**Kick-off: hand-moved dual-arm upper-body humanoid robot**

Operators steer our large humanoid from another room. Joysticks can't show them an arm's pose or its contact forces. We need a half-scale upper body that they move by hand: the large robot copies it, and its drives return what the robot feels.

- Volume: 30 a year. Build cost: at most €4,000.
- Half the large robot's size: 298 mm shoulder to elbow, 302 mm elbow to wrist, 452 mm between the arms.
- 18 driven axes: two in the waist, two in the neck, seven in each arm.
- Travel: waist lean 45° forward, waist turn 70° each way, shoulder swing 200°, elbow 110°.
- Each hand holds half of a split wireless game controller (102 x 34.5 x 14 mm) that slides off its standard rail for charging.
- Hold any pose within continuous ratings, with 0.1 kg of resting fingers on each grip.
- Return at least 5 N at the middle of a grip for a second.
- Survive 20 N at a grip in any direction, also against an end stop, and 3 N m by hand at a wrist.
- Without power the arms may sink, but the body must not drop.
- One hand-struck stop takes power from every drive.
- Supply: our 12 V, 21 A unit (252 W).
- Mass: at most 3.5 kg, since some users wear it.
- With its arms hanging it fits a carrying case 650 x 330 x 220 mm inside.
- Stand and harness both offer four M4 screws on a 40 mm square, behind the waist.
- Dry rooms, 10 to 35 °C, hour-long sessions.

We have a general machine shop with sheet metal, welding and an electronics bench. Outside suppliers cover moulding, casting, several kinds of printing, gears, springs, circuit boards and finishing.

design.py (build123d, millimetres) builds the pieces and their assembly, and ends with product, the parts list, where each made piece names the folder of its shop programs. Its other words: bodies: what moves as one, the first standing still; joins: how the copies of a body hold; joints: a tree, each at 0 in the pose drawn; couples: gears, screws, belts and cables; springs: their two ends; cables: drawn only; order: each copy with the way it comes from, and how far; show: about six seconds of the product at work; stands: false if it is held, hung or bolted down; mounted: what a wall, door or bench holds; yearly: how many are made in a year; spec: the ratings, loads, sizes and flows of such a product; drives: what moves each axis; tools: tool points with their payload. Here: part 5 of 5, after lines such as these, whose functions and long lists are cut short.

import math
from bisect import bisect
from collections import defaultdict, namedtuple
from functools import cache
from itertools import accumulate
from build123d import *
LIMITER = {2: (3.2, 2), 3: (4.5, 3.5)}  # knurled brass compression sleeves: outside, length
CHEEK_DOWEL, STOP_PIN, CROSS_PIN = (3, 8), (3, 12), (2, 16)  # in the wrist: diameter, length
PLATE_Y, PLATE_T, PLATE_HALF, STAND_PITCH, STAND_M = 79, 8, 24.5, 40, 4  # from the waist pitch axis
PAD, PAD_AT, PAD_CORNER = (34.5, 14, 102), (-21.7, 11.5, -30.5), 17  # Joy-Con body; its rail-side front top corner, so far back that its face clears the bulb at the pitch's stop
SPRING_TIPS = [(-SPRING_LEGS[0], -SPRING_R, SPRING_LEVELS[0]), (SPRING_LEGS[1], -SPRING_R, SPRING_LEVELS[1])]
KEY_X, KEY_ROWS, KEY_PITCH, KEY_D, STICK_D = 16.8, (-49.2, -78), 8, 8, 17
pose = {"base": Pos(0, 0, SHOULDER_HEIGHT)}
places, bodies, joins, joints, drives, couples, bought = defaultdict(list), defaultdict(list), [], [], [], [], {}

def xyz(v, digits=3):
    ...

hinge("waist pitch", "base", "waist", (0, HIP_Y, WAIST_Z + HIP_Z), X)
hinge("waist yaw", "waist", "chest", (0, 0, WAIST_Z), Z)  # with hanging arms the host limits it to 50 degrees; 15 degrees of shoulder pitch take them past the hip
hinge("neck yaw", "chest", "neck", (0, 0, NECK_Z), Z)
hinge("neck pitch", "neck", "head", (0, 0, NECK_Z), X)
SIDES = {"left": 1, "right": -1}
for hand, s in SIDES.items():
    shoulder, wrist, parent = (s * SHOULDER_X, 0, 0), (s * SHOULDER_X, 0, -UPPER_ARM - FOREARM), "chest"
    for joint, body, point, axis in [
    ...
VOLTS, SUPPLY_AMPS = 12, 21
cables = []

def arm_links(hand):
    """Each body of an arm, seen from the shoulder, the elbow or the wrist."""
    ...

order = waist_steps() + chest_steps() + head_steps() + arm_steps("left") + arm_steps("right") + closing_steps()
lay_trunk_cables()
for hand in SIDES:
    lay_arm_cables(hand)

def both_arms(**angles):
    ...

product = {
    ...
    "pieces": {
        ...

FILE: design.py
        **{f"Compression sleeve M{m}": {"bought": f"knurled heat-set compression sleeve for M{m}, {d} x {length}", "finish": "brass", "material": "brass C360"} for m, (d, length) in LIMITER.items()},
        "Spring pin": {"bought": "slotted spring pin ISO 8752, {} x {}".format(*CROSS_PIN), "finish": "steel", "material": "spring steel"},
        "Dowel 2x6": {"bought": "ISO2338 2x6"},
        "Dowel 3x8": {"bought": "ISO2338 3x8"},
        "Dowel 3x12": {"bought": "ISO2338 3x12"},
        "Dowel 4x12": {"bought": "ISO2338 4x12"},
        "Dowel 5x10": {"bought": "ISO2338 5x10"},
        **bought,
    },
    "bodies": {body: bodies[body] for body in pose},
    "joins": joins,
    "joints": joints,
    "drives": drives,
    "couples": couples,
    "springs": [{"copy": "Balance spring-1", **{end: [body, xyz((places["Balance spring"][0] * Pos(tip)).position)] for end, body, tip in zip(("from", "to"), ("waist", "base"), SPRING_TIPS)}}],
    # The payload is that of resting fingers
    "tools": [{"on": f"Controller {hand}-1", "at": xyz(arm_links(hand)("grip", "wrist").point(Vector(PAD_AT) + (KEY_X, PAD[1] / 2, -PAD[2] / 2))), "payload_kg": 0.1} for hand in SIDES],
    "cables": cables,
    "order": order,
    "show": [
        {"move": {**both_arms(shoulder_pitch=25, shoulder_roll=25, arm_twist=-15, elbow=75, wrist_swing=20), "neck pitch": 20}, "seconds": 1.2},
        {"move": {**both_arms(shoulder_pitch=45, shoulder_roll=8, arm_twist=12, elbow=55, forearm_twist=20, wrist_swing=12, wrist_pitch=-25), "waist pitch": 30}, "seconds": 1.1},
        {"move": {**both_arms(shoulder_pitch=60, elbow=85, forearm_twist=0, wrist_pitch=-50), "waist pitch": 0, "neck pitch": -12}, "seconds": 1.2},
        {"move": {**both_arms(shoulder_pitch=40, elbow=55, wrist_pitch=-10), "waist yaw": 50, "waist pitch": 12, "neck yaw": 25, "neck pitch": 18}, "seconds": 1.3},
        {"move": {**both_arms(shoulder_roll=40, arm_twist=-30, forearm_twist=55, wrist_swing=-25), "waist yaw": 20, "waist pitch": 0, "neck yaw": -40, "neck pitch": 0}, "seconds": 0.9},
        {"move": {each["joint"]: 0 for each in drives}, "seconds": 1.3},
    ],
    "stands": False,
    "mounted": ["Mounting plate-1"],
    "spec": {"grams": 2500,
             "size": [288, None, 587], "volts": VOLTS, "watts": round(VOLTS * SUPPLY_AMPS), "mates": [["Mounting plate-1", f"holes {STAND_PITCH}"]]},
}
